**Kick-off memo: mini robot puppy toy**

Our retail customers want a small walking robot puppy for children from three years up. It has to work out of the box, with no remote, no phone and nothing to read.

**Play**
- It walks on four legs on tables and hard floors. One clap sends it forward, two send it backward and three start a dance. It need not steer.
- In a second mode it records a child's words and repeats them.
- A three-year-old must find "off", "claps" and "repeat" unaided.
- The eyes light up. The ears can be posed by hand and stay as set.

**Targets**
- Standing, with ears hanging: at most 80 mm wide, 115 mm long and 135 mm high, to suit the gift box.
- At most 160 g with cells.
- At least 30 mm/s, forward and backward.
- Two LR03 cells, up to 10.5 mm across and 44.5 mm long, which an adult changes with a screwdriver.
- ASTM F963 abuse loads: 0.45 N m on any leg, and 67 N of pull on a leg, an ear or the tail. It must also pass the standard's drop test.
- A child's hand: 50 N down on the back, or 50 N forward on the crown of the head.
- Children will hold the legs while it walks. Nothing may break or overheat.
- Dry rooms, 5 to 35 °C.

**Volume and cost**
We plan 200,000 a year. The factory cost should stay under 5 US dollars without cells, to reach a shelf price near 20.

**Our shop**
We are a toy moulder with a hand assembly line. No moulding tool may have more than one side slide. The line has screwdrivers, small presses, glue and soldering irons, and no time to adjust toys one by one.

The designer's answer:

**What a three-year-old does to it**

Walking is the light duty. The toy weighs about 1.3 N, and lifting that over a crank throw of 1.3 mm takes 1.7 mN m. With dragging paws and greased plain bearings I allow 6 mN m. Abuse sets the sizes: 0.45 N m on a leg, 67 N of pull, and 50 N on the crown, which is 42 mm above the head's pivot and so gives 2.1 N m.

**One motor, and cells that only fit lengthwise**

A motor for each side would allow steering, which nobody asks for, and would add a second gearbox and bridge. The cost aim settles it: one motor drives all four legs.

The trunk is 38.4 mm at its widest, so a 44.5 mm cell cannot lie across it. The two cells lie lengthwise, side by side, low in the belly. The head overhangs the front paws, and cells behind the front hips balance it.

**Walking on two paws at a time**

A crank shaft crosses the trunk 45 mm above the floor, with an eccentric on each end. Each front leg's carrier rides on a lobe with 1.3 mm of throw, and its slot slides on a fixed pin 11 mm below. The paw therefore swings 1.3 × 34/11 = 4.0 mm each way and rises and falls 2.6 mm in all.

A second lobe, opposite the first, pushes a side link to a 9 mm arm on the rear leg. Its throw is 1.1 mm, of which the link's two eyes lose 0.2 mm in play: 0.9 × 39.5/9 = 4.0 mm, the same swing. The rear legs only rock on a steel axle, which saves two more eccentrics.

Diagonal legs move together, so the toy stands on two paws in turn. I estimate its centre of mass at 16 mm behind the crank. With treads under the middle of each leg, the diagonals would cross at 23 mm. I put the treads 6.5 mm inboard in front and 6.5 mm outboard behind. The crossing moves to 42.8 × 17.9/45.8 = 17 mm. One soft sole pad, turned round, serves both ends.

**A gearbox between the links**

The links leave 16.6 mm between them, and a size 030 motor is 18.6 mm long. It cannot lie across the toy with a simple spur train, so it lies lengthwise over the cells and drives through a worm. The worm also holds the pose when the power is off.

A single-start worm on 20 teeth, then 10 teeth on 30, gives 60 to 1. The motor's 9,000 rpm becomes 150 rpm. Its 0.6 mN m becomes 0.6 × 60 × 0.4 = 14 mN m, against the 6 needed. Worm and output gear are acetal and the gear between them is nylon, because unlike plastics wear better together.

**When the legs are held**

Without a release, a held leg stalls the motor. The output gear therefore drives the shaft through four greased ridges with 35° flanks, under a spring of 0.6 mm stainless wire. Pressed from 11 to 6.6 mm, the spring gives about 4.8 N. Slip comes at 4.8 × 3.5 × tan 46° = 17.4 mN m; I rate it at 18, an estimated half of what stalls the motor.

Near dead centre a forced leg cannot turn the crank, so the clutch does not slip and the links must take the load themselves: 450/9 = 50 N. A link 1.3 mm thick all along would buckle at π² × 2,600 × 0.77/42² = 11 N. So it is 3.1 mm thick along most of its length and thinner only toward its ends, where it passes the eccentric's flange, the gearbox and the rear leg's arm. I estimate 75 N for that shape.

The legs sit on tapered keys of about 4.2 × 4.6 mm at the root. There 450 N mm gives roughly 31 MPa, about half of what acetal bears.

**The head is the switch**

A slide switch under the belly would be cheap, but a small child would not find it. Instead the child tilts the head: level is off, and 12° down or up picks a mode. It needs no second motor.

The neck carries two 4.6 mm trunnions. Its fork, 9.6 mm behind the pivot, moves a three-position switch by 9.6 × sin 12° = 2.0 mm, exactly one step. A phosphor bronze leaf drops into pointed notches at 15 mm radius. At a crest it presses with 6.7 N, so a tilt takes 6.7 × 15 × tan 51° = 124 mN m, or 3 N at the crown. Moulded stops take the child's harder push.

**Skins that open straight**

At this volume every plastic piece is injection moulded. The head parts in an upright plane through its pivot, so each shell forms half of each bearing. The trunk parts at hip height, so the leg openings are plain notches. Both use ABS, 1.6 mm thick. Only the neck, the tail and the worm need a side slide, one each. The same two leg halves, 1.4 mm thick, make all four legs.

The crank shaft, guide pin and rear axle are cut from steel wire; the leaf is stamped from strip of its own width.

An O-ring, squeezed by a fifth, holds each ear where it is set. A cap cemented into the ear's peg keeps the ear in. Smoked polycarbonate lenses look dark until the lamps behind them light.

**Three volts and four wires through the neck**

The peak current is 0.9 A for the motor, 0.22 for the speaker and 0.02 for the lamps: 1.14 A. A resettable fuse, 0.5 A hold and 1 A trip, is soldered straight to the plus contact, so no wire is unfused. A start is meant to pass before it trips; that is to be tested, also at 35 °C, where the fuse trips sooner.

One board in the head carries the voice chip, motor bridge, mode switch and sockets. The chip and bridge are not in the model yet, so their room on the board must still be laid out. Two supply and two motor wires are gripped on the gearbox and rise through the neck near the pivot, where tilting hardly moves them. No two sockets are alike.

**Order of building**

1. Close the gearbox on its motor, gears, clutch and pins, and put it in the belly, which already holds the contacts, fuse and door nut.
2. Add the rear legs and links, press the eccentrics on the shaft, then add the front legs and their hip plates.
3. Fit tail, collar and neck to the upper trunk, pass the plugs through the neck and screw the trunk shut.
4. Lay the neck in the rear head shell, where the fork meets the switch in plain view. Plug in, and close the face as a lid.

The cells go in last, behind a door with one captive screw. The legs are cemented, so a leg is replaced together with its carrier.

**Check against the brief**

- Size: met, about 72 × 100 × 120 mm with the legs at the end of their stride, against 80 × 115 × 135.
- Mass: met, 132 g with cells, against 160.
- Speed: to be tested. I expect 13 to 16 mm a turn, or 33 to 40 mm/s.
- Modes found unaided, and claps and speech heard: to be tested with children.
- Ears that stay as set: to be tested.
- Cells and screwdriver: met. The bay is 21.8 mm wide for 2 × 10.5 = 21 mm, its contacts stand 47.5 mm apart for a 44.5 mm cell and its spring, and one screw opens the door.
- Leg load of 0.45 N m: to be tested. The link's margin at dead centre is thin, 75 N against 50.
- Pulls of 67 N, and drops: to be tested.
- 50 N on the back: to be tested. A front paw's 25 N acts 8.8 mm outside the gearbox; if the shaft alone took it, that would be 25 × 8.8/2.0 = 110 MPa, which the steel bears.
- 50 N on the crown: to be tested at the stops.
- Held legs: to be tested. The clutch cannot help near dead centre. Should the clutch stick, the stalled motor draws 0.9 A, which may not trip the fuse, so its heating must be worked out before release; if it gets too hot, the fuse must be smaller or the chip must cut the motor off.
- Room temperatures: to be tested, since the clutch depends on its grease.
- One slide to a tool: met, with one each for neck, tail and worm and none elsewhere.
- Hand assembly without adjustment: to be tested. Shoulders and blind bores set the clutch and the eccentrics; stops in the press must set the worm, guide pin and rear axle.
- Cost: not costed; the parts and labour must be added up against the 5 US dollars before tools are ordered. One motor, one board, a hand-moved head and shared leg parts serve it.

The moves are timed, with no sensor on the crank, so the puppy stops in any pose. With 2.6 mm of lift it is for hard floors, not carpet.

design.py (build123d, millimetres) builds the pieces and their assembly, and ends with product, the parts list, where each made piece names the folder of its shop programs. Its other words: bodies: what moves as one, the first standing still; joins: how the copies of a body hold; joints: a tree, each at 0 in the pose drawn; flexible: thin and springy; stops: copies that meet at the end of a range; loops: pins that close a linkage; couples: gears, screws, belts and cables; cables: drawn only; order: each copy with the way it comes from, and how far; show: about six seconds of the product at work; along: threaded on before the wire is fixed; bends: pressed aside as the other moves; yearly: how many are made in a year; spec: the ratings, loads, sizes and flows of such a product; drives: what moves each axis; balances: it walks, flies, swims or balances. Part 1 of 3:

FILE: design.py
"""Mini robot puppy: one motor walks four legs; tilting the head switches it on and picks the mode."""
import math
from functools import cache
from itertools import accumulate, pairwise

from build123d import *

# The puppy looks along -y, its left side is +x, and the crank shaft lies at y = 0. Pairs are (y, z) unless they say otherwise.

# Mouldings and screws
WALL, LEG_WALL, RIB = 1.6, 1.4, 1.1
DRAFT, SKIN_DRAFT, CORE_DRAFT = 0.8, 2.0, 0.6
LIP, REVEAL = 0.7, 0.2  # seam lip, and the line that it leaves open
PILOT, CLEAR, BOSS, WELL = 1.6, 2.2, 4.0, 4.1  # for 2 mm thread-forming screws
WELL_OUT, FLOOR = 6.0, 1.2
SHAFT, BEARING, PRESS, LEAD_IN = 2.0, 2.1, 0.05, 0.3
GATE_ROOM = 0.7  # between the stub of a gate and what runs past it

# Trunk: stations along y, with half width, top, bottom, and the fullness above and below the seam
SEAM_Z = 39.5
TRUNK_ROWS = [(-15, 16.8, 61.5, 25.5, 1.7, 2.8), (0, 19.2, 63.0, 23.3, 2.2, 2.8), (11, 17.8, 60.0, 22.5, 2.6, 2.9),
              (23, 16.5, 58.0, 22.5, 2.2, 2.9), (36, 16.4, 59.5, 22.5, 2.2, 2.9), (60, 16.4, 59.5, 21.6, 2.2, 3.8)]
CHEST = (-14.4, 19, 3.8, 3.8, 2.4)  # end, length of its rounding, and its fullness at the seam, above and below
RUMP = (59.4, 17, 2.7, 1.9, 3.3)
TRUNK_SCREWS = [(9.8, -8.3, 36.0), (5.6, 55.0, SEAM_Z)]  # x, y and the height at which the shells meet
HIP_OPENING = (0.3, 5.0, 48.8)  # y, half width, top
HIP_Y, HIP_NOTCH = -0.3, (5.3, 31.5)  # half width and bottom of the belly's notch behind the thigh
HIP_PLATE_X, HIP_PLATE_Z, HIP_PLATE_W, HIP_PLAY = (14.1, 15.5), (33.0, 49.4), 13.2, 0.1
LINK_RIB_Y, MOTOR_RIB_Y, WIRE_FENCE = 33, 32, (18, 12, 51.8)  # fence: y, length, bottom
WIRE_CLEAT = (-5.8, 22, 52.4)  # the middle of its slot

# Collar, neck and tail
NECK_Y, NECK_D, NECK_TOP, NECK_DOME = 0.3, 21.2, 70.5, 2.5
SEAT_Z, SEAT_TILT, SEAT_T = 56.4, 11, 2.2
COLLAR_D, COLLAR_TOP_D, COLLAR_H, COLLAR_FLANGE = 28.4, 25.2, 4.0, 1.0
NECK_SCREW_R, NECK_SCREW_Z, COLLAR_KEY = 5.8, 61.3, (6.4, 6.0, 8.6)  # key: width, length, and how far behind the neck's axis
NECK_SCREW_TURNS, WIRE_WINDOW = (330, 70, 230), (-4.15, 3.15, 5.0, 6.3)  # window: x, y, width, length; it passes the finished plugs
TAIL_ROWS = [(49.7, 56.7, 35, 4.7), (53.2, 61.8, 28, 4.5), (55.6, 67.7, 15, 4.2), (56.6, 74.4, 4, 3.6), (56.6, 79.0, -2, 2.7),
             (56.4, 81.8, -4, 1.7), (56.3, 83.0, -4, 0.9), (56.3, 83.3, -4, 0.3)]  # y, z, lean, radius
TAIL_NECK, TAIL_NECK_Y, TAIL_FLANGE, TAIL_CORE_LEAN = 7.6, 49.4, (12.0, 5.6), 22  # flange: diameter, and its depth under the seat
TAIL_PLUG = (4.4, 9.0, 7.0)  # diameter, length, head

# Head: half width, length before and behind the seam, half height, height of the middle, fullness
SEAM_Y = -2.0
SKULL = (26.0, 25.0, 27.0, 24.3, 95.9, 2.25)
JAW = (26.5, 32.8, 23.5, 16.5, 82.8, 2.25)
MUZZLE_AT, MUZZLE = (-27.8, 88.5), (11.8, 8.8, 7.2)
JAW_BLEND, MUZZLE_BLEND, BROW_BLEND = 12, 7, 2.6
EYE_AT, EYE_OUT, EYE_UP = (16.7, -18.6, 99.3), 39, 19  # middle of the left eye, and the way it looks
EYE_D, EYE_DOME, EYE_SINK, HOLLOW_FLARE, HOLLOW_BROW = 19.8, 2.3, 0.3, 49, 7
SMILE = [(0, 84.6), (4, 83.8), (8.5, 82.5), (12, 83.0), (15.5, 84.5)]  # x, z
SMILE_DEPTH, UPPER_LIP, LOWER_LIP = 0.75, 0.8, 2.4
NOSE_OUTLINE = [(0, 92.4), (3.3, 92.0), (5.3, 90.6), (4.3, 88.6), (1.6, 86.9), (0, 86.5)]  # x, z
NOSE_TIP, NOSE_RADII = (-37.1, 88.4), (15, 6)  # across and upright
NOSE_Z, NOSE_FLOOR, NOSE_PEG = 89.8, -34.0, (3.0, 88.6)  # peg: diameter, z
HEAD_SCREWS, SPIGOT = [(7, -9.0, 112), (19, -15.0, 83)], 0.8  # x, the y at which the bosses meet, z; how far each boss enters its well
CUP_D, CUP_L, CUP_WALL, CUP_SEAT, LAMP_D = 18.6, 7.8, 1.0, 1.2, 3.0
MIC_Z, MIC_Y, BOOT_D, BOOT_L, SOUND_HOLE = 78.5, -26.0, 8.0, 3.6, (1.2, 75.8)
SPEAKER_Y, SPEAKER_Z, GRILLE_HOLE, SPEAKER_PAD = 20.6, 95.5, 1.8, (9, 2.4)  # pad: diameter, free thickness
BOARD_Y, BOARD_T, BOARD_SCREW_X = 14.5, 1.2, 15.0
BOARD_OUTLINE = [(6.5, -22.5), (11, -18.5), (11, -12.5), (14, -10), (14, -6), (18, -3), (18, 3), (13.5, 9.5)]  # from the speaker's axis
BOARD_REST = (9.5, 81.0)  # x, z

# Ears: the blade is measured from the point on the head about which it swivels
EAR_AT, EAR_AXIS_UP = (21.7, SEAM_Y, 110.4), 35
EAR_MIDDLE, EAR_W, EAR_H, EAR_T = (10.1, 6.5, -10.8), 24.2, 37.2, 5.2
EAR_TAPER, EAR_SLANT, EAR_FULL = 0.13, 0.1, (2.7, 4.6)  # fullness of the top and the bottom
EAR_SPLAY, EAR_BOW, EAR_CURL, EAR_CUP = 8.5, 70, 3.0, 30  # radius of the bow and of the cup
EAR_ROOT = [(-6.5, 0), (-5.5, 0), (-1.0, 7.6), (2.5, 7.2), (8.0, 1.0)]  # how far the blade thickens inward at each height
EAR_POCKET = [(-3.1, -3.3), (-3.1, -24), (1, -27.8), (15, -27.8), (18.3, -24), (13, 0.5), (9.5, 3.4), (3.3, 3.4), (3.3, -3.3)]  # seen along the peg
EAR_WALL, EAR_PEG, EAR_BORE, EAR_PAD, EAR_FLANGE, EAR_FLANGE_T, EAR_SPIGOT = 2.4, 6.0, (3.4, 5.0), 2.8, 9.6, 2.6, 7.5  # bore: diameter, and its end above the seat
EAR_RING, EAR_GROOVE, EAR_HORN = 1.0, (7.6, 1.4), 1.6  # O-ring 6 x 1, squeezed by a fifth
EAR_POSE = {1: -33, -1: -13}

# Head tilt
PIVOT_Z, TILT, TRUNNION = 78.0, 12, 4.6
CHEEK_X, CHEEK_T, TOWER_T, GUSSET, FORK_H, FORK_PLAY = 11.6, 1.6, 3.0, 9.0, (2.9, 4.8), 0.2  # fork: half height at its tips and its root
DETENT_R, DETENT_W, NOTCH_FLANK = 15.0, 5.6, 40
LEAF_T, LEAF_W, LEAF_SCREW_Z, LEAF_TAIL, LEAF_ARM, LEAF_BEND, LEAF_PRELOAD = 0.4, 10.0, 95.0, 3.0, 1.4, 1.0, 0.6
SWITCH_Z, SWITCH, SWITCH_LEVER, SWITCH_TRAVEL = 81.0, (13.0, 6.6, 4.0), (2.0, 1.5, 4.0), 2.0  # SS-23 slide switch
FORK_Y = SEAM_Y + SWITCH_TRAVEL / math.sin(math.radians(TILT))

# Legs: three bulbs, each with its half length at each height over the floor, and how wide it is for its length outside and inside
PAW = ([(0, -7.0), (8.8, -4.2), (12.5, 0.8), (12.9, 4.5), (12.0, 8.5), (10.2, 12.0), (7.5, 14.9), (4.0, 16.7), (0, 17.3)], 0.9, 0.9)
SHIN = ([(0, 8.0), (4.8, 9.8), (7.0, 13.5), (7.6, 17.3), (7.1, 20.6), (5.8, 23.2), (3.7, 24.9), (0, 25.6)], 0.96, 0.96)
THIGH = ([(0, 24.0), (4.0, 25.1), (7.1, 29.2), (8.5, 35.0), (8.4, 40.0), (7.0, 45.0), (4.0, 48.6), (0, 49.7)], 0.88, 0.95)
THIGH_FLAT, SOLE_R, SOLE_EDGE = 4.7, 38.9, 0.9  # the thigh is flat toward the trunk, and the sole is curved about the hip
PAW_SCREW_Z, LEG_PINS, LEG_PIN = 6.5, (19.0, 30.5, 45.8), 2.0  # pins
PAD_W, PAD_T, PAD_TOP, LEG_LAND = 12.4, 4.0, 10.0, 0.4
PAD_WING, PAD_SINK, TREAD = 7.7, 1.0, (5.6, 7.4)  # half span, depth in the sole, and where the tread lies beside the seam
FRONT_X, REAR_X, REAR_Y, REAR_LEAN = 24.4, 21.4, 42.8, 5
KEY_D, KEY_FLATS, KEY_END, KEY_FLOOR, KEY_BOSS = 6.0, (4.1, 4.5), 0.8, 1.6, 8.2  # the key ends so far beyond the leg's seam

# Leg drive
CRANK_Z, THROW, GUIDE, GUIDE_Y, LINK_THROW, ARM = 45.0, 1.3, 11.0, -0.4, 1.1, 9.0  # the link's throw makes up for the play in its eyes
MODULE, WHEEL_TEETH, PINION_TEETH, OUTPUT_TEETH, SHIFT, BACKLASH = 0.5, 20, 10, 30, 0.3, 0.1
GEAR_RISE, MOTOR_RISE = 28, 8
WORM_PITCH_D, WORM_L, WORM_TO_MOTOR, WORM_PLAY = 5.0, 8.0, 6.8, 0.04
MOTOR_D, MOTOR_FLATS, MOTOR_L, MOTOR_BOSS, MOTOR_SHAFT = 15.5, 12.0, 18.6, 4.0, 1.5  # size 030
MOTOR_TAG_X = 4.2
CASE_X, CASE_WALL, CASE_BOSS_X, CASE_NARROW = 7.6, 1.1, 9.1, 2.7
CASE_SCREWS = [(17.6, 52.6), (REAR_Y, 46.3)]
CASE_PLATE = [(REAR_Y - 7.4, SEAM_Z), (REAR_Y, SEAM_Z), CASE_SCREWS[1], (REAR_Y - 7.8, 49.3)]
PIN_SEAT, PIN_GRIP, PIN_FLOOR, GEAR_HUB_X = 2.8, 0.03, 0.8, CASE_WALL + 0.1 - CASE_NARROW
PIN_END_ROOM = 0.7  # the gear pin stands on the floor of its left seat, and its right seat goes so far past its end
WHEEL_W, TEETH_X, GEAR_X = 2.6, 4.0, (3.6, 6.2)
WHEEL_GATE_R, GATE_GROOVE = 2.9, 1.4  # the radius at which the wheel is gated, and the width of the case's groove for the stub
HUB_X, HUB_D, HUB_FLANGE, HUB_SPIGOT, DOG_H, DOG_RAMP = (-3.0, 5.1, 6.3), 5.5, 9.0, (4.8, 2.4), 0.45, 35  # spigot: diameter, length
JOURNAL, JOURNAL_X = 4.6, CASE_BOSS_X + 0.05
SPRING_SEAT_D, CLUTCH_SPRING = 8.0, (0.6, 7.0, 4, 11)  # wire, outside, coils, free length
LINK_X, CARRIER_X, SHOULDER_X = (9.3, 10.6), (11.8, 14.0), 14.0
LINK_LOBE, LEG_LOBE, LINK_PEG, ARM_END, SLEEVE_D, SLEEVE_RISE = 6.8, 7.2, 3.0, 2.6, 7.2, 0.65
LINK_W, SHANK_X, SHANK_ENDS = 4.2, (8.3, 11.4), (6.5, 13.5, 5)  # the shank thickens outward and inward so far from the large eye, and ends inside so far from the small one
WING_X, WING_W = 12.3, 9.6
CRANK_D, CRANK_FLAT, CRANK_L = 3.0, 2.5, 26.0  # D-shaft
GEAR_PIN_L, GUIDE_PIN_L, GUIDE_BOSS_X, REAR_AXLE_D, REAR_AXLE_L, AXLE_BOSS = 14, 28, CARRIER_X[0] - 0.2, 2.5, 30, 4.8

# Battery bay for two IEC LR03 cells
CELL_X, CELL_Z, CELL_D, CELL_L = 5.4, 30.0, 10.3, 44.3
BAY_X, BAY_Y, BAY_TOP, ROOF_Z, BAY_WALL = 10.9, (3.7, 51.8), 35.3, 36.4, 1.2
CONTACT_T, CONTACT_Z, CONTACT_X, GROOVE, TAG_W, TAG_TOP = 0.3, (27.4, BAY_TOP), (0.9, 9.9), 0.4, 2.0, 43.3
TANG_X, TANG_Z, TANG_W, TANG_OUT = 3.3, (32.4, 34.6), 1.2, 0.5  # lanced tangs, so far beside the cell's axis
CONTACT_HOLE, CONTACT_LIP = 1.0, 0.55  # a cell's pip, 0.8 at least, reaches past the lips; the flat end of a reversed cell does not
CELL_SPRING = (0.45, 5.6, 3.4)  # wire, and the diameters of its foot and its tip
FUSE_D, FUSE_T, FUSE_PITCH, FUSE_LEADS = 7.4, 3.0, 5.1, (6.4, 5.6)  # the leads are cut so far from its middle
NUT_FLATS, NUT_H, DOOR_WASHER = 4.0, 1.6, (4.0, 0.4)  # ISO 4032 M2
DOOR_SCREW_Y, DOOR_EAR, DOOR_SEAT_Z, DOOR_TAB = -1.3, 6.6, 27.9, (4.6, 26.1, 27.4, 2.7)  # tab: width, bottom, top, reach
DOOR_SPINE, DOOR_FILLET, DOOR_POSTS = (1.4, 27.2), 1.5, 6  # spine: thickness, top; the posts stand so far from the bay's ends

# Speaker, microphone and connectors
SPEAKER_D, SPEAKER_H, SPEAKER_RIM, SPEAKER_TRAY, SPEAKER_FLOOR, SPEAKER_CUP = 23, 4.5, 1.6, 2.2, 16.5, 11
SPEAKER_TAGS = [(1.2, -7.0), (-1.2, -7.0)]
MIC_D, MIC_H, MIC_PITCH = 6.0, 2.7, 2.2
PLUG_GRIP, WIRE_D = 0.04, 0.8
# Molex PicoBlade and JST PH: pitch, width beyond the end pins, depth, height, mated height, offset of the body, hole
PICOBLADE, PH = (1.25, 3.0, 3.2, 4.2, 5.7, 0.45, 0.5), (2.0, 3.9, 4.5, 6.0, 8.0, -0.55, 0.75)
CONNECTORS = {"Trunk": (PH, 2, -8.5, -7.4), "Motor": (PICOBLADE, 3, -7.2, -13.4), "Face": (PICOBLADE, 6, 0, 6.0), "Speaker": (PICOBLADE, 2, 9.5, -7.5)}  # ways, and x, y on the board

UP, DOWN = (Align.CENTER, Align.CENTER, Align.MIN), (Align.CENTER, Align.CENTER, Align.MAX)


def sin(degrees):
    return math.sin(math.radians(degrees))


def cos(degrees):
    return math.cos(math.radians(degrees))


def tan(degrees):
    return math.tan(math.radians(degrees))


def at_x(x):
    return Plane.YZ.offset(x)


def at_y(y):
    """Faces forward; its coordinates are x and z."""
    return Plane.XZ.offset(-y)


def at_z(z):
    return Plane.XY.offset(z)


def leaning(y, z, lean):
    """A plane across the puppy whose normal leans back from upright."""
    return Plane((0, y, z), x_dir=(1, 0, 0), z_dir=(0, sin(lean), cos(lean)))


def both(*spots):
    return [(side * x, y) for x, y in spots for side in (1, -1)]


def closed(half):
    """The whole of an outline that is given for x >= 0."""
    return [*half, *((-x, y) for x, y in reversed(half) if x)]


GEAR_AT = Vector(0, 0, CRANK_Z) + Vector(0, cos(GEAR_RISE), sin(GEAR_RISE)) * (MODULE * (PINION_TEETH + OUTPUT_TEETH) / 2 + BACKLASH / 2)
MOTOR_WAY, MOTOR_UP = Vector(0, cos(MOTOR_RISE), sin(MOTOR_RISE)), Vector(0, -sin(MOTOR_RISE), cos(MOTOR_RISE))
WORM_AT = GEAR_AT - MOTOR_UP * ((MODULE * WHEEL_TEETH + WORM_PITCH_D) / 2 + BACKLASH / 2)
MOTOR = Plane(WORM_AT + MOTOR_WAY * WORM_TO_MOTOR, x_dir=(1, 0, 0), z_dir=-MOTOR_WAY)
OUTPUT_ROOM, WHEEL_ROOM = MODULE * (OUTPUT_TEETH + 2) + 0.4, MODULE * (WHEEL_TEETH + 2) + 0.6
GUIDE_Z, KEY_DROP = CRANK_Z - GUIDE, CRANK_Z - SEAM_Z
LINK_L = math.hypot(REAR_Y - ARM * sin(REAR_LEAN), SEAM_Z + ARM * cos(REAR_LEAN) - CRANK_Z)
NOTCH_DEPTH = DETENT_R * sin(TILT / 2) * tan(NOTCH_FLANK)
LEAF_RISE = 2 * LEAF_BEND * (1 - cos(45)) + LEAF_ARM * sin(45) + (LEAF_BEND + LEAF_T / 2) * (1 / cos(NOTCH_FLANK) - 1)  # of the leaf over the bottom of its notch
LEAF_Y = SEAM_Y - DETENT_R + NOTCH_DEPTH - LEAF_RISE - LEAF_T + LEAF_PRELOAD
NECK_SCREWS = [(NECK_SCREW_R * cos(turn), NECK_Y + NECK_SCREW_R * sin(turn)) for turn in NECK_SCREW_TURNS]
DOOR_FLOOR_Z, NUT_TOP = DOOR_SEAT_Z - DOOR_WASHER[1] - 0.1, DOOR_SEAT_Z + FLOOR + NUT_H
SEAT = leaning(NECK_Y, SEAT_Z, -SEAT_TILT)
TAIL_SEAT = leaning(*TAIL_ROWS[0][:3])
TAIL_CORE = leaning(*TAIL_ROWS[0][:2], TAIL_CORE_LEAN)
TAIL_FOOT = TAIL_CORE.offset(-TAIL_FLANGE[1])
BOARD = Plane((0, BOARD_Y, SPEAKER_Z), x_dir=(1, 0, 0), z_dir=(0, -1, 0))
SWITCH_PINS = both(*[(1.25, y) for y in (-4, -2, 0, 4)])
SWITCH_LEGS = [(0, -6.2), (0, 6.2)]
CELL_SPRING_L = BAY_Y[1] - BAY_Y[0] - 2 * CONTACT_T - CELL_L
FUSE = Plane((0, BAY_Y[1] - CONTACT_T - FUSE_T / 2 + 0.6, ROOF_Z + FUSE_D / 2), x_dir=(1, 0, 1), z_dir=(0, -1, 0))


def eye_plane(side):
    out = side * EYE_OUT
    return Plane((side * EYE_AT[0], *EYE_AT[1:]), x_dir=(cos(out), sin(out), 0), z_dir=(sin(out) * cos(EYE_UP), -cos(out) * cos(EYE_UP), sin(EYE_UP)))


def ear_plane(side):
    return Plane((side * EAR_AT[0], *EAR_AT[1:]), x_dir=(0, side, 0), z_dir=(side * cos(EAR_AXIS_UP), 0, sin(EAR_AXIS_UP)))


EYE_AXES = [tuple(way) for way in (eye_plane(1).x_dir, eye_plane(1).y_dir, eye_plane(1).z_dir)]


# ---------------------------------------------------------------- features of mouldings

def boss(plane, d, length, *spots, draft=DRAFT, mode=Mode.ADD):
    """Round bosses or holes, d across on the plane and wider by their draft away from it; a negative length runs against its normal."""
    ends = (d / 2, d / 2 + abs(length) * tan(draft))
    with Locations(plane), Locations(*spots or [(0, 0)]):
        if draft:
            Cone(*(ends if length > 0 else ends[::-1]), abs(length), align=UP if length > 0 else DOWN, mode=mode)
        else:
            Cylinder(d / 2, abs(length), align=UP if length > 0 else DOWN, mode=mode)


def pilots(plane, depth, *spots):
    """Holes for thread-forming screws, a tenth wider at the mouth."""
    boss(plane, PILOT + 0.1, depth, *spots, draft=-CORE_DRAFT, mode=Mode.SUBTRACT)


def bore(d, *ends):
    """A hole right through along z, with a lead-in at each end: (z, 1 at the lower end and -1 at the upper)."""
    Hole(d / 2)
    for z, way in ends:
        boss(at_z(z + way * LEAD_IN), d, -way * LEAD_IN, draft=30, mode=Mode.SUBTRACT)


def rib(plane, w, h, length, *spots, draft=DRAFT, mode=Mode.ADD):
    """The same for ribs and pockets, w by h."""
    for spot in spots or [(0, 0)]:
        ends = []
        for far, grow in ((0, 0), (length, abs(length) * tan(draft))):
            corners = [(spot[0] + i * (w / 2 + grow), spot[1] + j * (h / 2 + grow), far) for i, j in ((-1, -1), (1, -1), (1, 1), (-1, 1))]
            ends.append([plane.from_local_coords(corner) for corner in corners])
        sides = [[ends[0][k - 1], ends[0][k], ends[1][k], ends[1][k - 1]] for k in range(4)]
        with Locations(Location()):
            add(Solid(Shell([Face(Wire.make_polygon(face)) for face in ends + sides])).fix(), mode=mode)


def beyond(plane, size=44, mode=Mode.ADD):
    """All that lies on the normal's side of a plane, near its origin."""
    with Locations(plane):
        Box(size, size, size, align=UP, mode=mode)


# ---------------------------------------------------------------- the sculpted skins

def between(rows, at):
    """A smooth curve through a table's rows, read at one station."""
    at = min(max(at, rows[0][0]), rows[-1][0])
    k = next(k for k in range(len(rows) - 1) if at <= rows[k + 1][0])
    before, a, b, after = (rows[min(max(j, 0), len(rows) - 1)] for j in range(k - 1, k + 3))
    step = b[0] - a[0]
    t = (at - a[0]) / step
    return [(1 + 2 * t) * (1 - t) ** 2 * a[i] + t * t * (3 - 2 * t) * b[i]
            + step * t * (1 - t) * ((1 - t) * (b[i] - before[i]) / (b[0] - before[0]) - t * (after[i] - a[i]) / (after[0] - a[0])) for i in range(1, len(a))]


def oval(point, radii, full=2):
    """How far a point lies outside an ellipsoid of that fullness."""
    parts = [abs(v) / r + 1e-9 for v, r in zip(point, radii)]
    size = sum(v ** full for v in parts) ** (1 / full)
    return (size - 1) / math.hypot(*((v / size) ** (full - 1) / r for v, r in zip(parts, radii)))


def blend(a, b, width):
    """Two bodies joined with a fillet."""
    return min(a, b) - (max(width - abs(a - b), 0) / width) ** 3 * width / 6


def head_form(x, y, z):
    """Skull, jaw and muzzle flow together; a flared hollow is sunk for each eye."""
    skull, jaw = (oval((x, y - SEAM_Y, z - middle), (wide, front if y < SEAM_Y else back, high), full) for wide, front, back, high, middle, full in (SKULL, JAW))
    head = blend(blend(skull, jaw, JAW_BLEND), oval((x, y - MUZZLE_AT[0], z - MUZZLE_AT[1]), MUZZLE), MUZZLE_BLEND)
    across, up, out = (sum((p - e) * w for p, e, w in zip((abs(x), y, z), EYE_AT, way)) for way in EYE_AXES)
    radius = math.hypot(across, up) + 1e-9
    flare = HOLLOW_FLARE + HOLLOW_BROW * up / radius
    hollow = -blend(out * sin(flare) - (radius - EYE_D / 2 - 0.5) * cos(flare), out, 1.5)
    return -blend(-head, hollow, BROW_BLEND)


def smile(x, y, z):
    """How deep the crease of the mouth lies: steep under the upper lip, and running out toward the chin."""
    over = z - between(SMILE, abs(x))[0]
    fade = math.exp(-(abs(x) / SMILE[-1][0]) ** 12) if y < MUZZLE_AT[0] + 4 else 0
    return SMILE_DEPTH * fade * math.exp(-(over / (UPPER_LIP if over > 0 else LOWER_LIP)) ** 2)


def trunk_form(x, y, z):
    wide, top, bottom, full_above, full_below = between(TRUNK_ROWS, y)
    up = z - SEAM_Z
    high, full = (top - SEAM_Z, full_above) if up > 0 else (SEAM_Z - bottom, full_below)
    section = (abs(x / wide) ** full + abs(up / high) ** full) ** (1 / full)
    end, rounding, level, above, below = CHEST if y < TRUNK_ROWS[3][0] else RUMP
    along = max(1 - (y - end if end < 0 else end - y) / rounding, 0)
    closing = level + ((above if up > 0 else below) - level) * up * up / (up * up + x * x + 20)
    return ((section ** closing + along ** closing) ** (1 / closing) - 1) * wide


# Each half shell: its form, its seam plane, the way from there to its crown, its rough half sizes, and its number of sections and points
HALVES = {"face": (head_form, Plane((0, SEAM_Y, NOSE_Z), x_dir=(0, 0, -1), z_dir=(0, -1, 0)), (0, 0, 30), (28, 28), 54, 96),
          "nape": (head_form, Plane((0, SEAM_Y, SPEAKER_Z), x_dir=(0, 0, -1), z_dir=(0, 1, 0)), (0, 0, 27), (27, 27), 14, 48),
          "back": (trunk_form, Plane((0, 22, SEAM_Z), x_dir=(0, 1, 0), z_dir=(0, 0, 1)), (-16, 0, 21), (34, 19), 22, 56),
          "belly": (trunk_form, Plane((0, 22, SEAM_Z), x_dir=(0, 1, 0), z_dir=(0, 0, -1)), (0, 0, 17), (34, 19), 22, 56)}


@cache
def sections(half):
    """The sections of a half shell from its crown to its seam, as points with their normals."""
    form, seam, crown, (long, wide), count, points = HALVES[half]
    origin, normal = tuple(seam.origin), tuple(seam.z_dir)

    def drafted(*point):
        return form(*point) + 8 * tan(SKIN_DRAFT) * math.tanh(sum((p - o) * n for p, o, n in zip(point, origin, normal)) / 8)

    def spot(down, about):
        local = Vector(crown) * cos(down) + Vector(long * cos(about), wide * sin(about)) * sin(down)
        way, near, far = tuple(seam.from_local_coords(local) - seam.origin), 0.4, 1.7
        for _ in range(18):
            point = [o + w * (near + far) / 2 for o, w in zip(origin, way)]
            near, far = ((near + far) / 2, far) if drafted(*point) < 0 else (near, (near + far) / 2)
        out = Vector(*(drafted(*(p + 0.3 * (i == k) for i, p in enumerate(point))) - drafted(*(p - 0.3 * (i == k) for i, p in enumerate(point))) for k in range(3))).normalized()
        return Vector(*point) - out * (smile(*point) if half == "face" else 0), out

    return [[spot(2 + 88 * (k / count) ** 1.15, 360 * j / points) for j in range(points)] for k in range(count + 1)]


def ring(points):
    return Wire([Edge.make_spline(points, periodic=True, parameters=list(range(len(points) + 1)))])


def flattened(points, plane):
    return [p - plane.z_dir * (p - plane.origin).dot(plane.z_dir) for p in points]


def rim(half, inset):
    """The outline of a half shell at its seam, so far inside the skin."""
    return ring(flattened([p - out * inset for p, out in sections(half)[-1]], HALVES[half][1]))


@cache
def skin(half, inset=0.0):
    """The solid half, lofted through its sections, so far inside the skin."""
    rows = [[p - out * inset for p, out in section] for section in sections(half)]
    crown = Plane(sum(rows[0], Vector()) / len(rows[0]), z_dir=sum((out for _, out in sections(half)[0]), Vector()))
    return Solid.make_loft([ring(flattened(rows[0], crown)), *map(ring, rows[1:-1]), rim(half, inset)])


def lip(half):
    """Stands on the seam face and enters the other half; the outer edge is set back, which leaves the seam's line."""
    way = HALVES[half][1].z_dir
    extrude(Face(rim(half, -1), [rim(half, WALL / 2 + 0.06)]), REVEAL, way, mode=Mode.SUBTRACT)
    extrude(Face(rim(half, WALL / 2 + 0.06), [rim(half, WALL - 0.03)]), LIP, -way)


def rebate(half):
    extrude(Face(rim(half, WALL / 2 - 0.05), [rim(half, WALL + 0.15)]), LIP, HALVES[half][1].z_dir, mode=Mode.SUBTRACT)


def shelled(half, inside):
    """A half shell with the bosses and ribs that grow from its inside."""
    with BuildPart() as room:
        add(skin(half, WALL))
        add(inside, mode=Mode.SUBTRACT)
    with BuildPart() as shell:
        add(skin(half))
        add(room.part, mode=Mode.SUBTRACT)
    return shell.part


# ---------------------------------------------------------------- head

def neck_opening(depth=14):
    """The room that the neck sweeps as the head tilts; its two ends are the stops."""
    with BuildPart() as opening:
        for way in (1, -1):
            with Locations(leaning(SEAM_Y, PIVOT_Z, way * TILT)), Locations((0, NECK_Y - SEAM_Y + way * 0.35, -4)):
                Cylinder(NECK_D / 2 + 0.4, depth, align=DOWN)
        rib(at_y(2 * NECK_Y - SEAM_Y + 0.2), NECK_D + 0.85, depth - 2, 2 * (NECK_Y - SEAM_Y) + 0.4, (0, PIVOT_Z - 4 - depth / 2))
    return opening.part


def ear_holes():
    with BuildPart() as holes:
        for side in (1, -1):
            boss(ear_plane(side).offset(1), EAR_PEG + 0.2, -EAR_PAD - 2, draft=0)
            boss(ear_plane(side).offset(EAR_GROOVE[1] - EAR_PAD), EAR_GROOVE[0], -EAR_GROOVE[1] - 0.3, draft=0)
    return holes.part


def ear_seat(side, way):
    """The plane of the head's seam, with x along the ear's axis; its normal points into the face (1) or the rear shell (-1)."""
    return Plane(ear_plane(side).origin, x_dir=ear_plane(side).z_dir, z_dir=(0, -way, 0))


def head_bearings(way):
    """What both head shells have at the seam: the cheeks for the trunnions and the pads for the ears. way: 1 forward, -1 back."""
    rib(at_y(SEAM_Y), CHEEK_T - 0.3, 18, 34 * way, *both((CHEEK_X + CHEEK_T / 2, PIVOT_Z - 5)))
    for side in (1, -1):
        rib(ear_seat(side, way), 2 * EAR_PAD, EAR_FLANGE + 0.4, 14)


def head_seam_cuts(way):
    for side in (1, -1):
        rib(ear_seat(side, way), 4, 24, 14, (2, 0), mode=Mode.SUBTRACT)  # the ear's seat
    add(ear_holes(), mode=Mode.SUBTRACT)
    add(neck_opening(), mode=Mode.SUBTRACT)
    boss(at_x(-CHEEK_X - 3), TRUNNION + 0.2, 2 * CHEEK_X + 6, (SEAM_Y, PIVOT_Z), draft=0, mode=Mode.SUBTRACT)


def nose_outline(y, grow=0.0):
    with BuildSketch(at_y(y)) as outline:
        with BuildLine():
            mirror(Spline(*NOSE_OUTLINE, tangents=((1, 0), (-1, 0))), Plane.YZ)
        make_face()
        scale(by=1 + grow / NOSE_OUTLINE[2][0], about=(0, NOSE_Z, 0))
    return outline.sketch


def make_face_shell():
    with BuildPart() as inside:
        head_bearings(1)
        for x, y, z in HEAD_SCREWS:
            boss(at_y(y), BOSS, 20, *both((x, z)))
        boss(at_y(MIC_Y + BOOT_L), BOOT_D + 2 * RIB, 16, (0, MIC_Z), draft=1)
        boss(at_y(LEAF_Y), BOSS + 0.2, 17, (0, LEAF_SCREW_Z))
        rib(at_y(LEAF_Y), LEAF_W + 0.3, RIB, 17, (0, LEAF_SCREW_Z - 0.1))
        rib(at_y(LEAF_Y + 1), RIB, 4, 19, *both((LEAF_W / 2 + 0.1 + RIB / 2, LEAF_SCREW_Z)))  # keep the leaf from turning
        extrude(nose_outline(NOSE_FLOOR + 1.3, 1.6), 6)
        boss(at_y(MIC_Y + BOOT_L), BOOT_D, BOOT_L, (0, MIC_Z), draft=-1, mode=Mode.SUBTRACT)
        boss(at_y(MIC_Y), BOOT_D - 1.2, 10, (0, MIC_Z), draft=-1, mode=Mode.SUBTRACT)
        for x, y, z in HEAD_SCREWS:  # every boss is cored down to the wall, so that the skin does not sink
            pilots(at_y(y), 20, *both((x, z)))
        pilots(at_y(LEAF_Y), 17, (0, LEAF_SCREW_Z))
    with BuildPart() as shell:
        add(shelled("face", inside.part))
        rebate("face")
        for side in (1, -1):  # the rebate stops short of the ears' pads
            rib(ear_seat(side, 1), EAR_PAD, EAR_FLANGE + 0.4, LIP, (-EAR_PAD / 2, 0))
        head_seam_cuts(1)
        for side in (1, -1):  # two horns grip each ear's O-ring, so that the ears stay in the face as the head is shut
            rib(ear_seat(side, -1), EAR_GROOVE[1] - 0.1, RIB, EAR_HORN, *((EAR_GROOVE[1] / 2 - EAR_PAD, way * (EAR_GROOVE[0] + RIB + 0.04) / 2) for way in (1, -1)), draft=-DRAFT)
        for side in (1, -1):
            boss(eye_plane(side).offset(-EYE_SINK), EYE_D + 0.1, 2, draft=35, mode=Mode.SUBTRACT)
        for side in (1, -1):  # cones for the light cups, wide enough to draw forward out of the mould; the core pierces their floors from behind
            floor = eye_plane(side).offset(-EYE_SINK - CUP_SEAT)
            boss(floor, CUP_D - 2 * CUP_SEAT, CUP_SEAT + 0.5, draft=45, mode=Mode.SUBTRACT)
            with BuildSketch(floor):
                Circle(CUP_D / 2 - CUP_SEAT)
            extrude(amount=3, dir=(0, 1, 0), mode=Mode.SUBTRACT)
        extrude(nose_outline(NOSE_FLOOR, 0.08), 5, mode=Mode.SUBTRACT)
        boss(at_y(NOSE_FLOOR + 3), NOSE_PEG[0] + 0.1, 4, (0, NOSE_PEG[1]), draft=0, mode=Mode.SUBTRACT)
        boss(at_y(MIC_Y), SOUND_HOLE[0], 8, (0, SOUND_HOLE[1]), draft=0, mode=Mode.SUBTRACT)
    return shell.part


def make_rear_head_shell():
    with BuildPart() as inside:
        head_bearings(-1)
        for x, y, z in HEAD_SCREWS:
            boss(at_y(SEAM_Y), WELL_OUT + 2 * (SEAM_Y - y + SPIGOT) * tan(DRAFT) + 0.1, -26, *both((x, z)))
        boss(at_y(SPEAKER_Y - 1.6), SPEAKER_D + 0.2 + 2 * RIB, -8, (0, SPEAKER_Z))
        boss(at_y(BOARD_Y), BOSS + 0.2, -10, *both((BOARD_SCREW_X, SPEAKER_Z)))
        rib(at_y(BOARD_Y), RIB, 3, -10, *both(BOARD_REST))
        boss(at_y(SPEAKER_Y - 1.6), SPEAKER_D + 0.2, -1.6, (0, SPEAKER_Z), draft=0, mode=Mode.SUBTRACT)
        boss(at_y(SPEAKER_Y), SPEAKER_D - 2 * SPEAKER_RIM, -7, (0, SPEAKER_Z), draft=-DRAFT, mode=Mode.SUBTRACT)
    with BuildPart() as shell:
        add(shelled("nape", inside.part))
        lip("nape")
        head_seam_cuts(-1)
        for side in (1, -1):  # the lip stops short of the ears' pegs, and the pads make room for the face's horns
            rib(ear_seat(side, 1), 2 * EAR_PAD + 2, EAR_FLANGE + 6.4, LIP + 1, draft=0, mode=Mode.SUBTRACT)
            rib(ear_seat(side, -1).offset(EAR_HORN + 0.1), 2 * EAR_GROOVE[1] + 0.1, EAR_FLANGE + 0.6, -EAR_HORN - 0.2, (-EAR_PAD, 0), mode=Mode.SUBTRACT)
        for x, y, z in HEAD_SCREWS:  # screw wells, whose ends take the face's bosses
            boss(at_y(y - SPIGOT), WELL_OUT, y - SPIGOT - SEAM_Y, *both((x, z)))
            boss(at_y(y), BOSS + 0.1, SPIGOT, *both((x, z)), draft=8, mode=Mode.SUBTRACT)
            boss(at_y(y + FLOOR), WELL, -36, *both((x, z)), mode=Mode.SUBTRACT)
            boss(at_y(y), CLEAR, -FLOOR, *both((x, z)), draft=0, mode=Mode.SUBTRACT)
        pilots(at_y(BOARD_Y), -5.4, *both((BOARD_SCREW_X, SPEAKER_Z)))
        grille = [(r * cos(360 * k / n), SPEAKER_Z + r * sin(360 * k / n)) for r, n in ((0, 1), (3.9, 6), (7.6, 12)) for k in range(n)]
        boss(at_y(SPEAKER_Y), GRILLE_HOLE + 0.4, -8, *grille, draft=0, mode=Mode.SUBTRACT)
    return shell.part


def make_eye_lens():
    edge, wall, radius = 0.5, 1.4, EYE_D / 2
    with BuildPart() as lens:
        with BuildSketch(Plane.XZ):
            with BuildLine():
                Polyline((radius - wall, 0), (radius, 0), (radius, edge + 0.2))
                TangentArc((0, edge + EYE_DOME), (radius, edge + 0.2), tangent=(1, 0))
                Line((0, edge + EYE_DOME), (0, edge + EYE_DOME - wall))
                TangentArc((0, edge + EYE_DOME - wall), (radius - wall, 0), tangent=(1, 0))
            make_face()
        revolve(axis=Axis.Z)
    return lens.part


def make_light_cup():
    """A white reflector on the eye's axis: it holds the lamp well back, and spreads its light over the whole lens."""
    rim, bore, wall = CUP_D / 2 - 0.05, LAMP_D / 2 + 0.03, CUP_WALL / cos(45)
    with BuildPart() as cup:
        with BuildSketch(Plane.XZ):
            Polygon((rim - wall, 0), (rim - 0.4, 0), (rim - 0.4, -0.4), (bore + RIB, bore + RIB - rim), (bore + RIB, -CUP_L), (bore, -CUP_L), (bore, bore + wall - rim), align=None)
        revolve(axis=Axis.Z)
    return cup.part


def make_nose():
    with BuildPart() as nose:
        extrude(nose_outline(NOSE_FLOOR), 5)
        wide, high = NOSE_RADII
        with Locations((0, NOSE_TIP[0] + wide, NOSE_TIP[1])):
            Torus(wide - high, high, mode=Mode.INTERSECT)
        boss(at_y(NOSE_FLOOR), NOSE_PEG[0], -3, (0, NOSE_PEG[1]), draft=0)
        chamfer(nose.edges().sort_by(Axis.Y)[-1], 0.3)
    return nose.part


def ear_middle(across, up):
    """A point of the blade's middle surface, which splays out, bows and curls over at the top."""
    out = -up * tan(EAR_SPLAY) - up ** 2 / (2 * EAR_BOW) - EAR_CURL * (max(up, 0) / (EAR_H / 2)) ** 3 - across ** 2 / (2 * EAR_CUP)
    return Vector(EAR_MIDDLE) + Vector(out, across - EAR_SLANT * up, up)


def ear_section(turn):
    """A level section of the blade, from its lower end (-90) to its upper (90); it thickens inward into its root."""
    full = EAR_FULL[turn < 0]
    rise, half = (v / (abs(sin(turn)) ** full + cos(turn) ** full) ** (1 / full) for v in (sin(turn), cos(turn)))
    root = between(EAR_ROOT, ear_middle(0, EAR_H / 2 * rise).Z)[0]
    points = []
    for about in range(0, 360, 10):
        swell = math.sqrt(max(1 - (abs(half * cos(about)) ** full + abs(rise) ** full) ** (7 / full), 0))
        points.append(ear_middle(EAR_W / 2 * half * cos(about) * (1 - EAR_TAPER * rise), EAR_H / 2 * rise) + Vector(swell * (EAR_T / 2 if about < 180 else -EAR_T / 2 - root), 0, 0))
    return ring(points)


def ear_axis(side=1):
    return Plane((0, 0, 0), x_dir=ear_plane(side).x_dir, z_dir=ear_plane(side).z_dir)


@cache
def ear_blade():
    return Solid.make_loft([ear_section(turn) for turn in range(-72, 82, 6)])


@cache
def make_left_ear():
    with BuildPart() as pocket:  # cored from the side of the head, along the peg
        with BuildSketch(ear_axis().offset(6)) as mouth:
            Polygon(*EAR_POCKET, align=None)
            fillet(mouth.vertices(), 2)
        extrude(amount=16, dir=-ear_axis().z_dir, taper=-DRAFT)
        with Locations(ear_axis().z_dir * -EAR_WALL):
            add(ear_blade(), mode=Mode.INTERSECT)
    with BuildPart() as ear:
        add(ear_blade())
        with Locations(ear_axis().offset(0.05)), Locations((0, 4)):
            Box(50, 21, 12, align=DOWN, mode=Mode.SUBTRACT)
        add(pocket.part, mode=Mode.SUBTRACT)
        boss(ear_axis().offset(0.05), EAR_PEG, -EAR_PAD - 0.15, draft=0)
        boss(ear_axis().offset(-EAR_PAD - 0.1), EAR_BORE[0], EAR_PAD + EAR_BORE[1], draft=-0.5, mode=Mode.SUBTRACT)
    return ear.part


def make_right_ear():
    with BuildPart() as ear:
        add(make_left_ear())
        mirror(about=Plane.YZ, mode=Mode.REPLACE)
    return ear.part


def make_ear_cap():
    """Cemented into the ear's peg: its flange holds the ear in the head."""
    with BuildPart() as cap:
        boss(Plane.XY, EAR_FLANGE, -EAR_FLANGE_T, draft=-DRAFT)
        boss(Plane.XY, EAR_BORE[0] - 0.05, EAR_SPIGOT, draft=-0.5)
        chamfer(cap.edges().sort_by(Axis.Z)[-1], LEAD_IN)
    return cap.part


def make_ear_ring():
    """Rubs in the head's groove, so that the ear stays as it is set."""
    with BuildPart() as o_ring:
        Torus((EAR_PEG + EAR_RING) / 2, EAR_RING / 2)
    return o_ring.part


def make_microphone_boot():
    with BuildPart() as boot:
        Cylinder(BOOT_D / 2 + 0.1, BOOT_L, align=UP)
        chamfer(boot.edges().sort_by(Axis.Z)[-1], 0.3)
        Cylinder(MIC_D / 2 - 0.1, MIC_H, align=UP, mode=Mode.SUBTRACT)
        Cylinder(MIC_D / 2 - 0.7, BOOT_L, align=UP, mode=Mode.SUBTRACT)
    return boot.part


def make_speaker_pad():
    """Stuck on the speaker's magnet; the board squeezes it by a third, which keeps the speaker on its seat."""
    with BuildPart() as pad:
        Cylinder(SPEAKER_PAD[0] / 2, SPEAKER_PAD[1], align=DOWN)
    return pad.part


def leaf_run():
    """The detent leaf's length from the screw to its first bend."""
    return LEAF_SCREW_Z - PIVOT_Z - (2 * LEAF_BEND + LEAF_ARM) * sin(45)


def make_detent_leaf():
    """Its nose drops into the neck's three notches; it presses with 2.6 N there, and with 6.7 N on a crest."""
    with BuildPart() as leaf:
        with BuildSketch(Plane.XZ):
            with BuildLine() as middle:
                run = Line((-LEAF_TAIL, LEAF_T / 2), (leaf_run(), LEAF_T / 2))
                for turn in (45, -90):
                    bend = JernArc(run @ 1, run % 1, LEAF_BEND, turn)
                    run = Line(bend @ 1, bend @ 1 + (bend % 1) * LEAF_ARM)
            trace(middle.wire(), LEAF_T)
        extrude(amount=LEAF_W / 2, both=True)
        Hole(CLEAR / 2)
    return leaf.part


# ---------------------------------------------------------------- neck, collar and tail

def wire_window(z, longer=0.0):
    x, y, width, length = WIRE_WINDOW
    with BuildSketch(at_z(z)) as window, Locations((x, y + longer / 2)):
        RectangleRounded(width, length + longer, 0.8)
    return window.sketch


def neck_room():
    with BuildPart() as room:
        with BuildSketch(Plane.XZ.offset(-NECK_Y)):
            with BuildLine():
                inner, top = NECK_D / 2 - WALL, NECK_TOP + NECK_DOME - WALL
                Polyline((0, top), (0, SEAT_Z - 6), (inner + 0.1, SEAT_Z - 6), (inner - 0.12, NECK_TOP - 1))
                TangentArc((0, top), (inner - 0.12, NECK_TOP - 1), tangent=(1, 0))
            make_face()
        revolve(axis=Axis((0, NECK_Y, 0), (0, 0, 1)))
        boss(at_z(NECK_SCREW_Z), BOSS, 12, *NECK_SCREWS, mode=Mode.SUBTRACT)
        boss(at_z(NECK_SCREW_Z), PILOT + 0.08, 8.5, *NECK_SCREWS, draft=-DRAFT)
        extrude(wire_window(NECK_TOP - 3), 7)
    return room.part


def quadrant(radius, turn):
    return SEAM_Y - radius * cos(turn), PIVOT_Z + radius * sin(turn)

def make_neck():
    tip, root = FORK_H
    notches = [quadrant(DETENT_R - NOTCH_DEPTH * (k % 2 == 0), k * TILT / 2) for k in range(-3, 4)]  # pointed, so that the head cannot rest between them
    with BuildPart() as neck:
        with BuildSketch(Plane.XZ.offset(-NECK_Y)):
            with BuildLine():
                Polyline((0, NECK_TOP + NECK_DOME), (0, SEAT_Z - 4), (NECK_D / 2, SEAT_Z - 4), (NECK_D / 2, NECK_TOP))
                TangentArc((0, NECK_TOP + NECK_DOME), (NECK_D / 2, NECK_TOP), tangent=(1, 0))
            make_face()
        revolve(axis=Axis((0, NECK_Y, 0), (0, 0, 1)))
        split(bisect_by=SEAT.offset(COLLAR_FLANGE))
        with BuildSketch(at_x(0)) as tower:  # the tower: detent quadrant in front, switch fork behind
            with BuildLine():
                Polyline(*notches, (FORK_Y - 10, SWITCH_Z + root), (FORK_Y - 4, SWITCH_Z + root), (FORK_Y + 0.3, SWITCH_Z + tip), (FORK_Y + 0.3, SWITCH_Z - tip),
                         (FORK_Y - 1.5, NECK_TOP + 3.5), (FORK_Y - 1.5, NECK_TOP), (NECK_Y - NECK_D / 2 + 1, NECK_TOP), close=True)
            make_face()
            half = SWITCH_LEVER[0] / 2 + FORK_PLAY  # the fork pushes the lever at one place and lets it lean; the switch's own detent ends the step
            Polygon(*[(FORK_Y + y, SWITCH_Z + z) for z, y in closed([(half + 0.3, 0.6), (half, 0), (half + 0.9, -3.9)])], align=None, mode=Mode.SUBTRACT)
            fillet(tower.vertices().filter_by(lambda v: abs(v.X - FORK_Y + 3.9) < 0.01), 0.8)
        extrude(amount=TOWER_T / 2, both=True)
        with BuildSketch(at_x(0)):  # a wide rim spreads the leaf's push over the crests
            Polygon(*notches, *(quadrant(DETENT_R - NOTCH_DEPTH - WALL, k * TILT) for k in (1.5, 0, -1.5)), align=None)
        extrude(amount=DETENT_W / 2, both=True)
        for side in (1, -1):  # trunnions on a web
            boss(at_x(side * (CHEEK_X + CHEEK_T + 0.6)), TRUNNION, -side * (CHEEK_X + CHEEK_T + 0.6), (SEAM_Y, PIVOT_Z), draft=0.5)
            rib(at_x(side * (NECK_D / 2 - 1)), WALL, PIVOT_Z - NECK_TOP + 1, -side * (NECK_D / 2 - 1), (SEAM_Y, (PIVOT_Z + NECK_TOP - 1) / 2))
            rib(at_x(side * (CHEEK_X - 0.15)), WALL, 2.6, -side * 3, (SEAM_Y, PIVOT_Z - TRUNNION / 2 - 0.5), draft=0)
            for x, reach, thick in ((TOWER_T / 2 - 0.1, GUSSET, WALL + 0.2), (CHEEK_X - 0.3, TRUNNION / 2 + 0.6, WALL)):  # carries a push against the stops
                with BuildSketch(at_x(side * x)), Locations((SEAM_Y - reach / 2, PIVOT_Z)):
                    Rectangle(reach, thick)
            loft(ruled=True)
        add(neck_room(), mode=Mode.SUBTRACT)
    return neck.part


def collar_key(play=0.0):
    """Stands on the neck's seat: it clocks the collar, and thickens the seat over the worm wheel."""
    with BuildPart() as key:
        rib(SEAT.offset(COLLAR_FLANGE - 0.1 + play), COLLAR_KEY[0] + 2 * play, COLLAR_KEY[1] + 2 * play, -1.2 - play, (0, COLLAR_KEY[2]), draft=SEAT_TILT + 2)
    return key.part


def make_collar():
    with BuildPart() as collar:
        with BuildSketch(Plane(SEAT.origin, x_dir=(1, 0, 0), z_dir=-SEAT.y_dir)) as band:
            Polygon((0, 0), (COLLAR_D / 2, 0), (COLLAR_TOP_D / 2, COLLAR_H), (0, COLLAR_H), align=None)
            fillet(band.vertices().group_by(Axis.Y)[-1].sort_by(Axis.X)[-1], 0.7)
        revolve(axis=Axis(SEAT.origin, SEAT.z_dir))
        with BuildPart(mode=Mode.SUBTRACT):
            boss(at_z(SEAT_Z - 4), NECK_D + 0.2, 14, (0, NECK_Y))
            split(bisect_by=SEAT.offset(COLLAR_FLANGE))
        boss(at_z(SEAT_Z - 4), NECK_D - 2 * WALL + 0.2, 10, (0, NECK_Y), draft=0, mode=Mode.SUBTRACT)  # the neck clamps this flange
        add(collar_key(0.15), mode=Mode.SUBTRACT)
    return collar.part


def tail_core(length=24):
    with BuildPart() as core:
        boss(TAIL_CORE.offset(16), 2.4, -length, draft=2.4)
    return core.part


def tail_neck():
    """Upright, like the hole in the back that it fills."""
    with BuildPart() as neck:
        with BuildSketch(at_z(TAIL_ROWS[0][1] - 6)), Locations((0, TAIL_NECK_Y)):
            Ellipse(TAIL_NECK / 2, TAIL_NECK / 2 * cos(TAIL_ROWS[0][2]))
        extrude(amount=10)
    return neck.part


def make_tail():
    def section(y, z, lean, radius):
        return ring([leaning(y, z, lean).from_local_coords((radius * sin(a), radius * cos(a))) for a in range(0, 360, 30)])

    spine = [(k, *row) for k, row in zip(accumulate((math.dist(a[:2] + a[3:], b[:2] + b[3:]) for a, b in pairwise(TAIL_ROWS)), initial=0), TAIL_ROWS)]
    with BuildPart() as flange:  # lies against the inside of the back
        boss(TAIL_FOOT, *TAIL_FLANGE, draft=0)
        split(bisect_by=TAIL_SEAT.offset(-WALL), keep=Keep.BOTTOM)
        add(skin("back", WALL + 0.05), mode=Mode.INTERSECT)
    with BuildPart() as tail:
        add(tail_neck())
        split(bisect_by=TAIL_SEAT, keep=Keep.BOTTOM)
        split(bisect_by=TAIL_SEAT.offset(-WALL - 1))
        add(flange.part)
        add(Solid.make_loft([section(*between(spine, spine[-1][0] * k / 40)) for k in range(41)]))
        add(tail_core(), mode=Mode.SUBTRACT)
    return tail.part


def make_tail_plug():
    """Pushed into the tail's root once the tail is pulled through the back: the root can then no longer fold."""
    d, length, head = TAIL_PLUG
    with BuildPart() as plug:
        boss(Plane.XY, d, length, draft=-2.4)
        chamfer(plug.edges().sort_by(Axis.Z)[-1], 0.4)
        boss(Plane.XY, head, -FLOOR, draft=0)
        boss(at_z(-FLOOR), d - 2.1, length, draft=-2.4, mode=Mode.SUBTRACT)
    return plug.part


# ---------------------------------------------------------------- trunk

def hip_openings(way):
    """Notches in the seam for the four leg carriers. way: 1 in the upper trunk, -1 in the belly."""
    y, half, end = HIP_OPENING if way > 0 else (HIP_Y, *HIP_NOTCH)
    inner = CARRIER_X[1] - 0.4 if way > 0 else WING_X
    with BuildPart() as openings:
        for side in (1, -1):
            with BuildSketch(at_x(side * inner)) as notch:
                with Locations((y, 0)):
                    Polygon(*closed([(half + 0.1, SEAM_Z - 2 * way), (half - 0.2 * (way > 0), end)])[::way], align=None)
                fillet(notch.vertices().group_by(Axis.Y)[-1 if way > 0 else 0], half - 0.3 if way > 0 else 3.5)
            extrude(amount=side * 9)
            with BuildSketch(at_x(side * (SHOULDER_X - 0.6))):  # the rear carrier's shoulder passes the belly, and the upper trunk keeps it in
                with Locations((REAR_Y, SEAM_Z - 2 if way > 0 else SEAM_Z + 2 + SLEEVE_RISE)):
                    SlotCenterToCenter(4, KEY_D + 0.3 if way > 0 else SLEEVE_D + 0.5, rotation=90)
            extrude(amount=side * 6)
    return openings.part


def hip_plate_outline(plane, y, play=0.0):
    low, high = HIP_PLATE_Z[0] - play, HIP_PLATE_Z[1] - HIP_PLATE_W / 2
    with BuildSketch(plane) as outline:
        with Locations((y, high)):
            Circle(HIP_PLATE_W / 2 + play)
            Rectangle(HIP_PLATE_W + 2 * play, high - low, align=(Align.CENTER, Align.MAX))
        chamfer(outline.vertices().group_by(Axis.Y)[0], 1)
    return outline.sketch


def hip_plate_seats():
    """Room for the hip plates in the upper trunk's wall."""
    for side in (1, -1):
        back = Plane((side * (HIP_PLATE_X[1] + HIP_PLAY + HIP_PLATE_Z[1] * tan(DRAFT)), 0, 0), x_dir=(0, 1, 0), z_dir=(cos(DRAFT), 0, side * sin(DRAFT)))
        extrude(hip_plate_outline(back, HIP_Y, HIP_PLAY), 2, (-side, 0, 0), mode=Mode.SUBTRACT)


def make_hip_plate():
    """Drops over the front carrier's stem into the belly's grooves: it keeps the carrier upright on its eccentric, and shuts the hip opening."""
    slot = KEY_D + THROW + 0.5
    with BuildPart() as plate:
        extrude(hip_plate_outline(at_z(HIP_PLATE_X[0]), 0), HIP_PLATE_X[1] - HIP_PLATE_X[0], (0, 0, 1))
        with BuildSketch(at_z(HIP_PLATE_X[0])), Locations((0, SEAM_Z + THROW - 0.4 - 5)):
            SlotCenterToCenter(10, slot, rotation=90)
        extrude(amount=2, mode=Mode.SUBTRACT)
    return plate.part


def motor_roof(y):
    """The height of the gearbox over the motor."""
    return MOTOR.origin.Z + (y - MOTOR.origin.Y) * tan(MOTOR_RISE) + (MOTOR_FLATS / 2 + CASE_WALL + CASE_X * tan(0.5)) / cos(MOTOR_RISE)


def make_upper_trunk():
    with BuildPart() as inside:
        beyond(SEAT.offset(-SEAT_T))
        for x, y, z, d in ((CASE_X, 0, CRANK_Z, OUTPUT_ROOM), (CASE_NARROW, GEAR_AT.Y, GEAR_AT.Z, WHEEL_ROOM)):  # saddles, which hold the gearbox down
            boss(at_x(-x - 0.3), d + 2 * CASE_WALL + 0.5, x + CASE_X + 0.6, (y, z), draft=0, mode=Mode.SUBTRACT)
        beyond(TAIL_SEAT.offset(-WALL + 0.05), 24)
        y, half, top = HIP_OPENING  # jambs back the hip plates, and a rib holds each down
        rib(at_z(SEAM_Z + LIP), 6, RIB + 0.2, 9, *both(*[(HIP_PLATE_X[1] + 2.9, y + k * (half + RIB / 2 + 0.1)) for k in (1, -1)]))
        rib(at_z(top), 6, RIB, 6, *both((HIP_PLATE_X[0] + 3.25, HIP_Y)))
        x = SHANK_X[1] + 0.3  # ribs with a lead-in keep the side links on their pegs
        rib(at_z(CRANK_Z), 5, RIB, 9, *both((x + 2.5, LINK_RIB_Y)))
        with BuildSketch(at_y(LINK_RIB_Y)):
            Polygon(*closed([(x + 1.8, CRANK_Z - 1), (x - 0.6, CRANK_Z + 3)]), align=None)
        extrude(amount=RIB, both=True, mode=Mode.SUBTRACT)
        y, length, z = WIRE_FENCE  # keeps the wires in their cleat, and off the right link
        rib(at_z(z), RIB, length, 8, (-CASE_X, y))
        for x, y, z in TRUNK_SCREWS:
            boss(at_z(z), BOSS, 24, *both((x, y)))
        x, y, z = TRUNK_SCREWS[1]
        rib(at_z(z), 3, 3, 14, *both((x + 0.2, y + 2)))  # ties the rear bosses to the rump
        rib(at_z(CASE_SCREWS[0][1] + BOSS / 2 + 0.15), 5, RIB, 12, (1, CASE_SCREWS[0][0]))  # these two hold the gearbox down
        rib(at_z(motor_roof(MOTOR_RIB_Y + RIB / 2) + 0.1), 5, RIB, 12, (1, MOTOR_RIB_Y))
        for x, y, z in TRUNK_SCREWS:  # cored down to the wall
            pilots(at_z(z), 16, *both((x, y)))
    with BuildPart() as trunk:
        add(shelled("back", inside.part))
        beyond(SEAT, 34, mode=Mode.SUBTRACT)
        beyond(TAIL_SEAT, 20, mode=Mode.SUBTRACT)
        rebate("back")
        add(hip_openings(1), mode=Mode.SUBTRACT)
        hip_plate_seats()
        add(collar_key())
        with BuildPart():  # wells for the neck's screws, which also locate it
            boss(at_z(NECK_SCREW_Z), WELL_OUT, -9, *NECK_SCREWS)
            split(bisect_by=SEAT.offset(-0.5))
        extrude(wire_window(SEAT_Z - 4, 2), 8, mode=Mode.SUBTRACT)
        boss(at_z(NECK_SCREW_Z - FLOOR), WELL, -8, *NECK_SCREWS, mode=Mode.SUBTRACT)
        boss(at_z(NECK_SCREW_Z), CLEAR, -FLOOR, *NECK_SCREWS, draft=0, mode=Mode.SUBTRACT)
        add(tail_neck(), mode=Mode.SUBTRACT)
        x, y, z = TRUNK_SCREWS[0]  # the front bosses reach below the seam
        boss(at_z(z), BOSS, SEAM_Z - z, *both((x, y)))
        pilots(at_z(z), SEAM_Z - z, *both((x, y)))
    return trunk.part


def door_plan(gap, z):
    """The door seen from below: the bay, an ear for the screw in front, and the root of the tab behind."""
    with BuildSketch(at_z(z)) as plan:
        with Locations((0, sum(BAY_Y) / 2)):
            Rectangle(2 * (BAY_X - gap), BAY_Y[1] - BAY_Y[0] - 2 * gap)
        with Locations((0, DOOR_SCREW_Y + 4)):
            SlotCenterToCenter(8, DOOR_EAR - 2 * gap, rotation=90)
        fillet(plan.vertices().filter_by(lambda v: abs(v.X) < DOOR_EAR and abs(v.Y - BAY_Y[0] - gap) < 0.01), DOOR_FILLET + gap)
        with Locations((0, BAY_Y[1])):
            Rectangle(DOOR_TAB[0] + 0.3 - 2 * gap, 2 * (BAY_WALL + 0.2 - gap))
    return plan.sketch


def door_recess(grow=0.0):
    """Takes the door's ear, and the fillets at its root."""
    with BuildPart() as recess:
        with BuildSketch(at_z(DOOR_SEAT_Z + grow)):
            with Locations((0, DOOR_SCREW_Y + 3)):
                SlotCenterToCenter(6, DOOR_EAR + 2 * grow, rotation=90)
            Polygon(*closed([(DOOR_EAR / 2 + grow, BAY_Y[0] - DOOR_FILLET - grow), (DOOR_EAR / 2 + grow + DOOR_FILLET, BAY_Y[0] - grow), (DOOR_EAR / 2 + grow + DOOR_FILLET, BAY_Y[0] + 0.3)]), align=None)
        extrude(amount=-8, taper=-DRAFT)
    return recess.part


def tang_windows():
    """Slots down the bay's end walls, on whose floors the contacts' tangs catch."""
    spots = both((CELL_X + TANG_X, BAY_Y[0] - BAY_WALL / 2 + 0.05), *((CELL_X + way * TANG_X, BAY_Y[1] + BAY_WALL / 2 - 0.05) for way in (1, -1)))
    with BuildPart() as windows:
        rib(at_z(TANG_Z[0] - 0.05), TANG_W + 0.3, BAY_WALL + 0.1, ROOF_Z - TANG_Z[0] + 0.5, *spots)
    return windows.part


def bay_room():
    """All that opens to the underside of the belly."""
    middle, length = sum(BAY_Y) / 2, BAY_Y[1] - BAY_Y[0]
    with BuildPart() as room:
        rib(at_z(BAY_TOP), 2 * BAY_X, length, -16, (0, middle), draft=0.5)
        high, land = BAY_TOP - CONTACT_Z[0], 2 * (GROOVE + CONTACT_LIP) - 0.04
        for end, way in zip(BAY_Y, (1, -1)):  # lips and side lands make the grooves for the contacts
            rib(at_z(CONTACT_Z[0]), 2.0, CONTACT_LIP, high, *both((BAY_X - 0.6, end + way * (GROOVE + CONTACT_LIP / 2))), draft=0.5, mode=Mode.SUBTRACT)
            rib(at_z(CONTACT_Z[0]), 1.6, land, high, *both((CONTACT_X[1] + 0.85, end)), draft=0.5, mode=Mode.SUBTRACT)
        rib(at_z(CONTACT_Z[0]), 2 * CONTACT_X[0] - 0.1, land, high, (0, BAY_Y[1]), draft=0.5, mode=Mode.SUBTRACT)
        rib(at_z(CONTACT_Z[0]), 2 * CONTACT_X[0] + 1.2, CONTACT_LIP, high, (0, BAY_Y[1] - GROOVE - CONTACT_LIP / 2), draft=0.5, mode=Mode.SUBTRACT)
        rib(at_z(BAY_TOP - 2.2), 1.2, length - 12, 2.2, (0, middle), draft=20, mode=Mode.SUBTRACT)  # parts the cells
        add(door_recess())
        rib(at_z(DOOR_TAB[2] + 0.1), DOOR_TAB[0] + 0.3, 2 * BAY_WALL + 0.4, -8, (0, BAY_Y[1]), draft=0.5)
        for x, y, z in TRUNK_SCREWS:
            boss(at_z(z - FLOOR), WELL, -17, *both((x, y)))
    return room.part
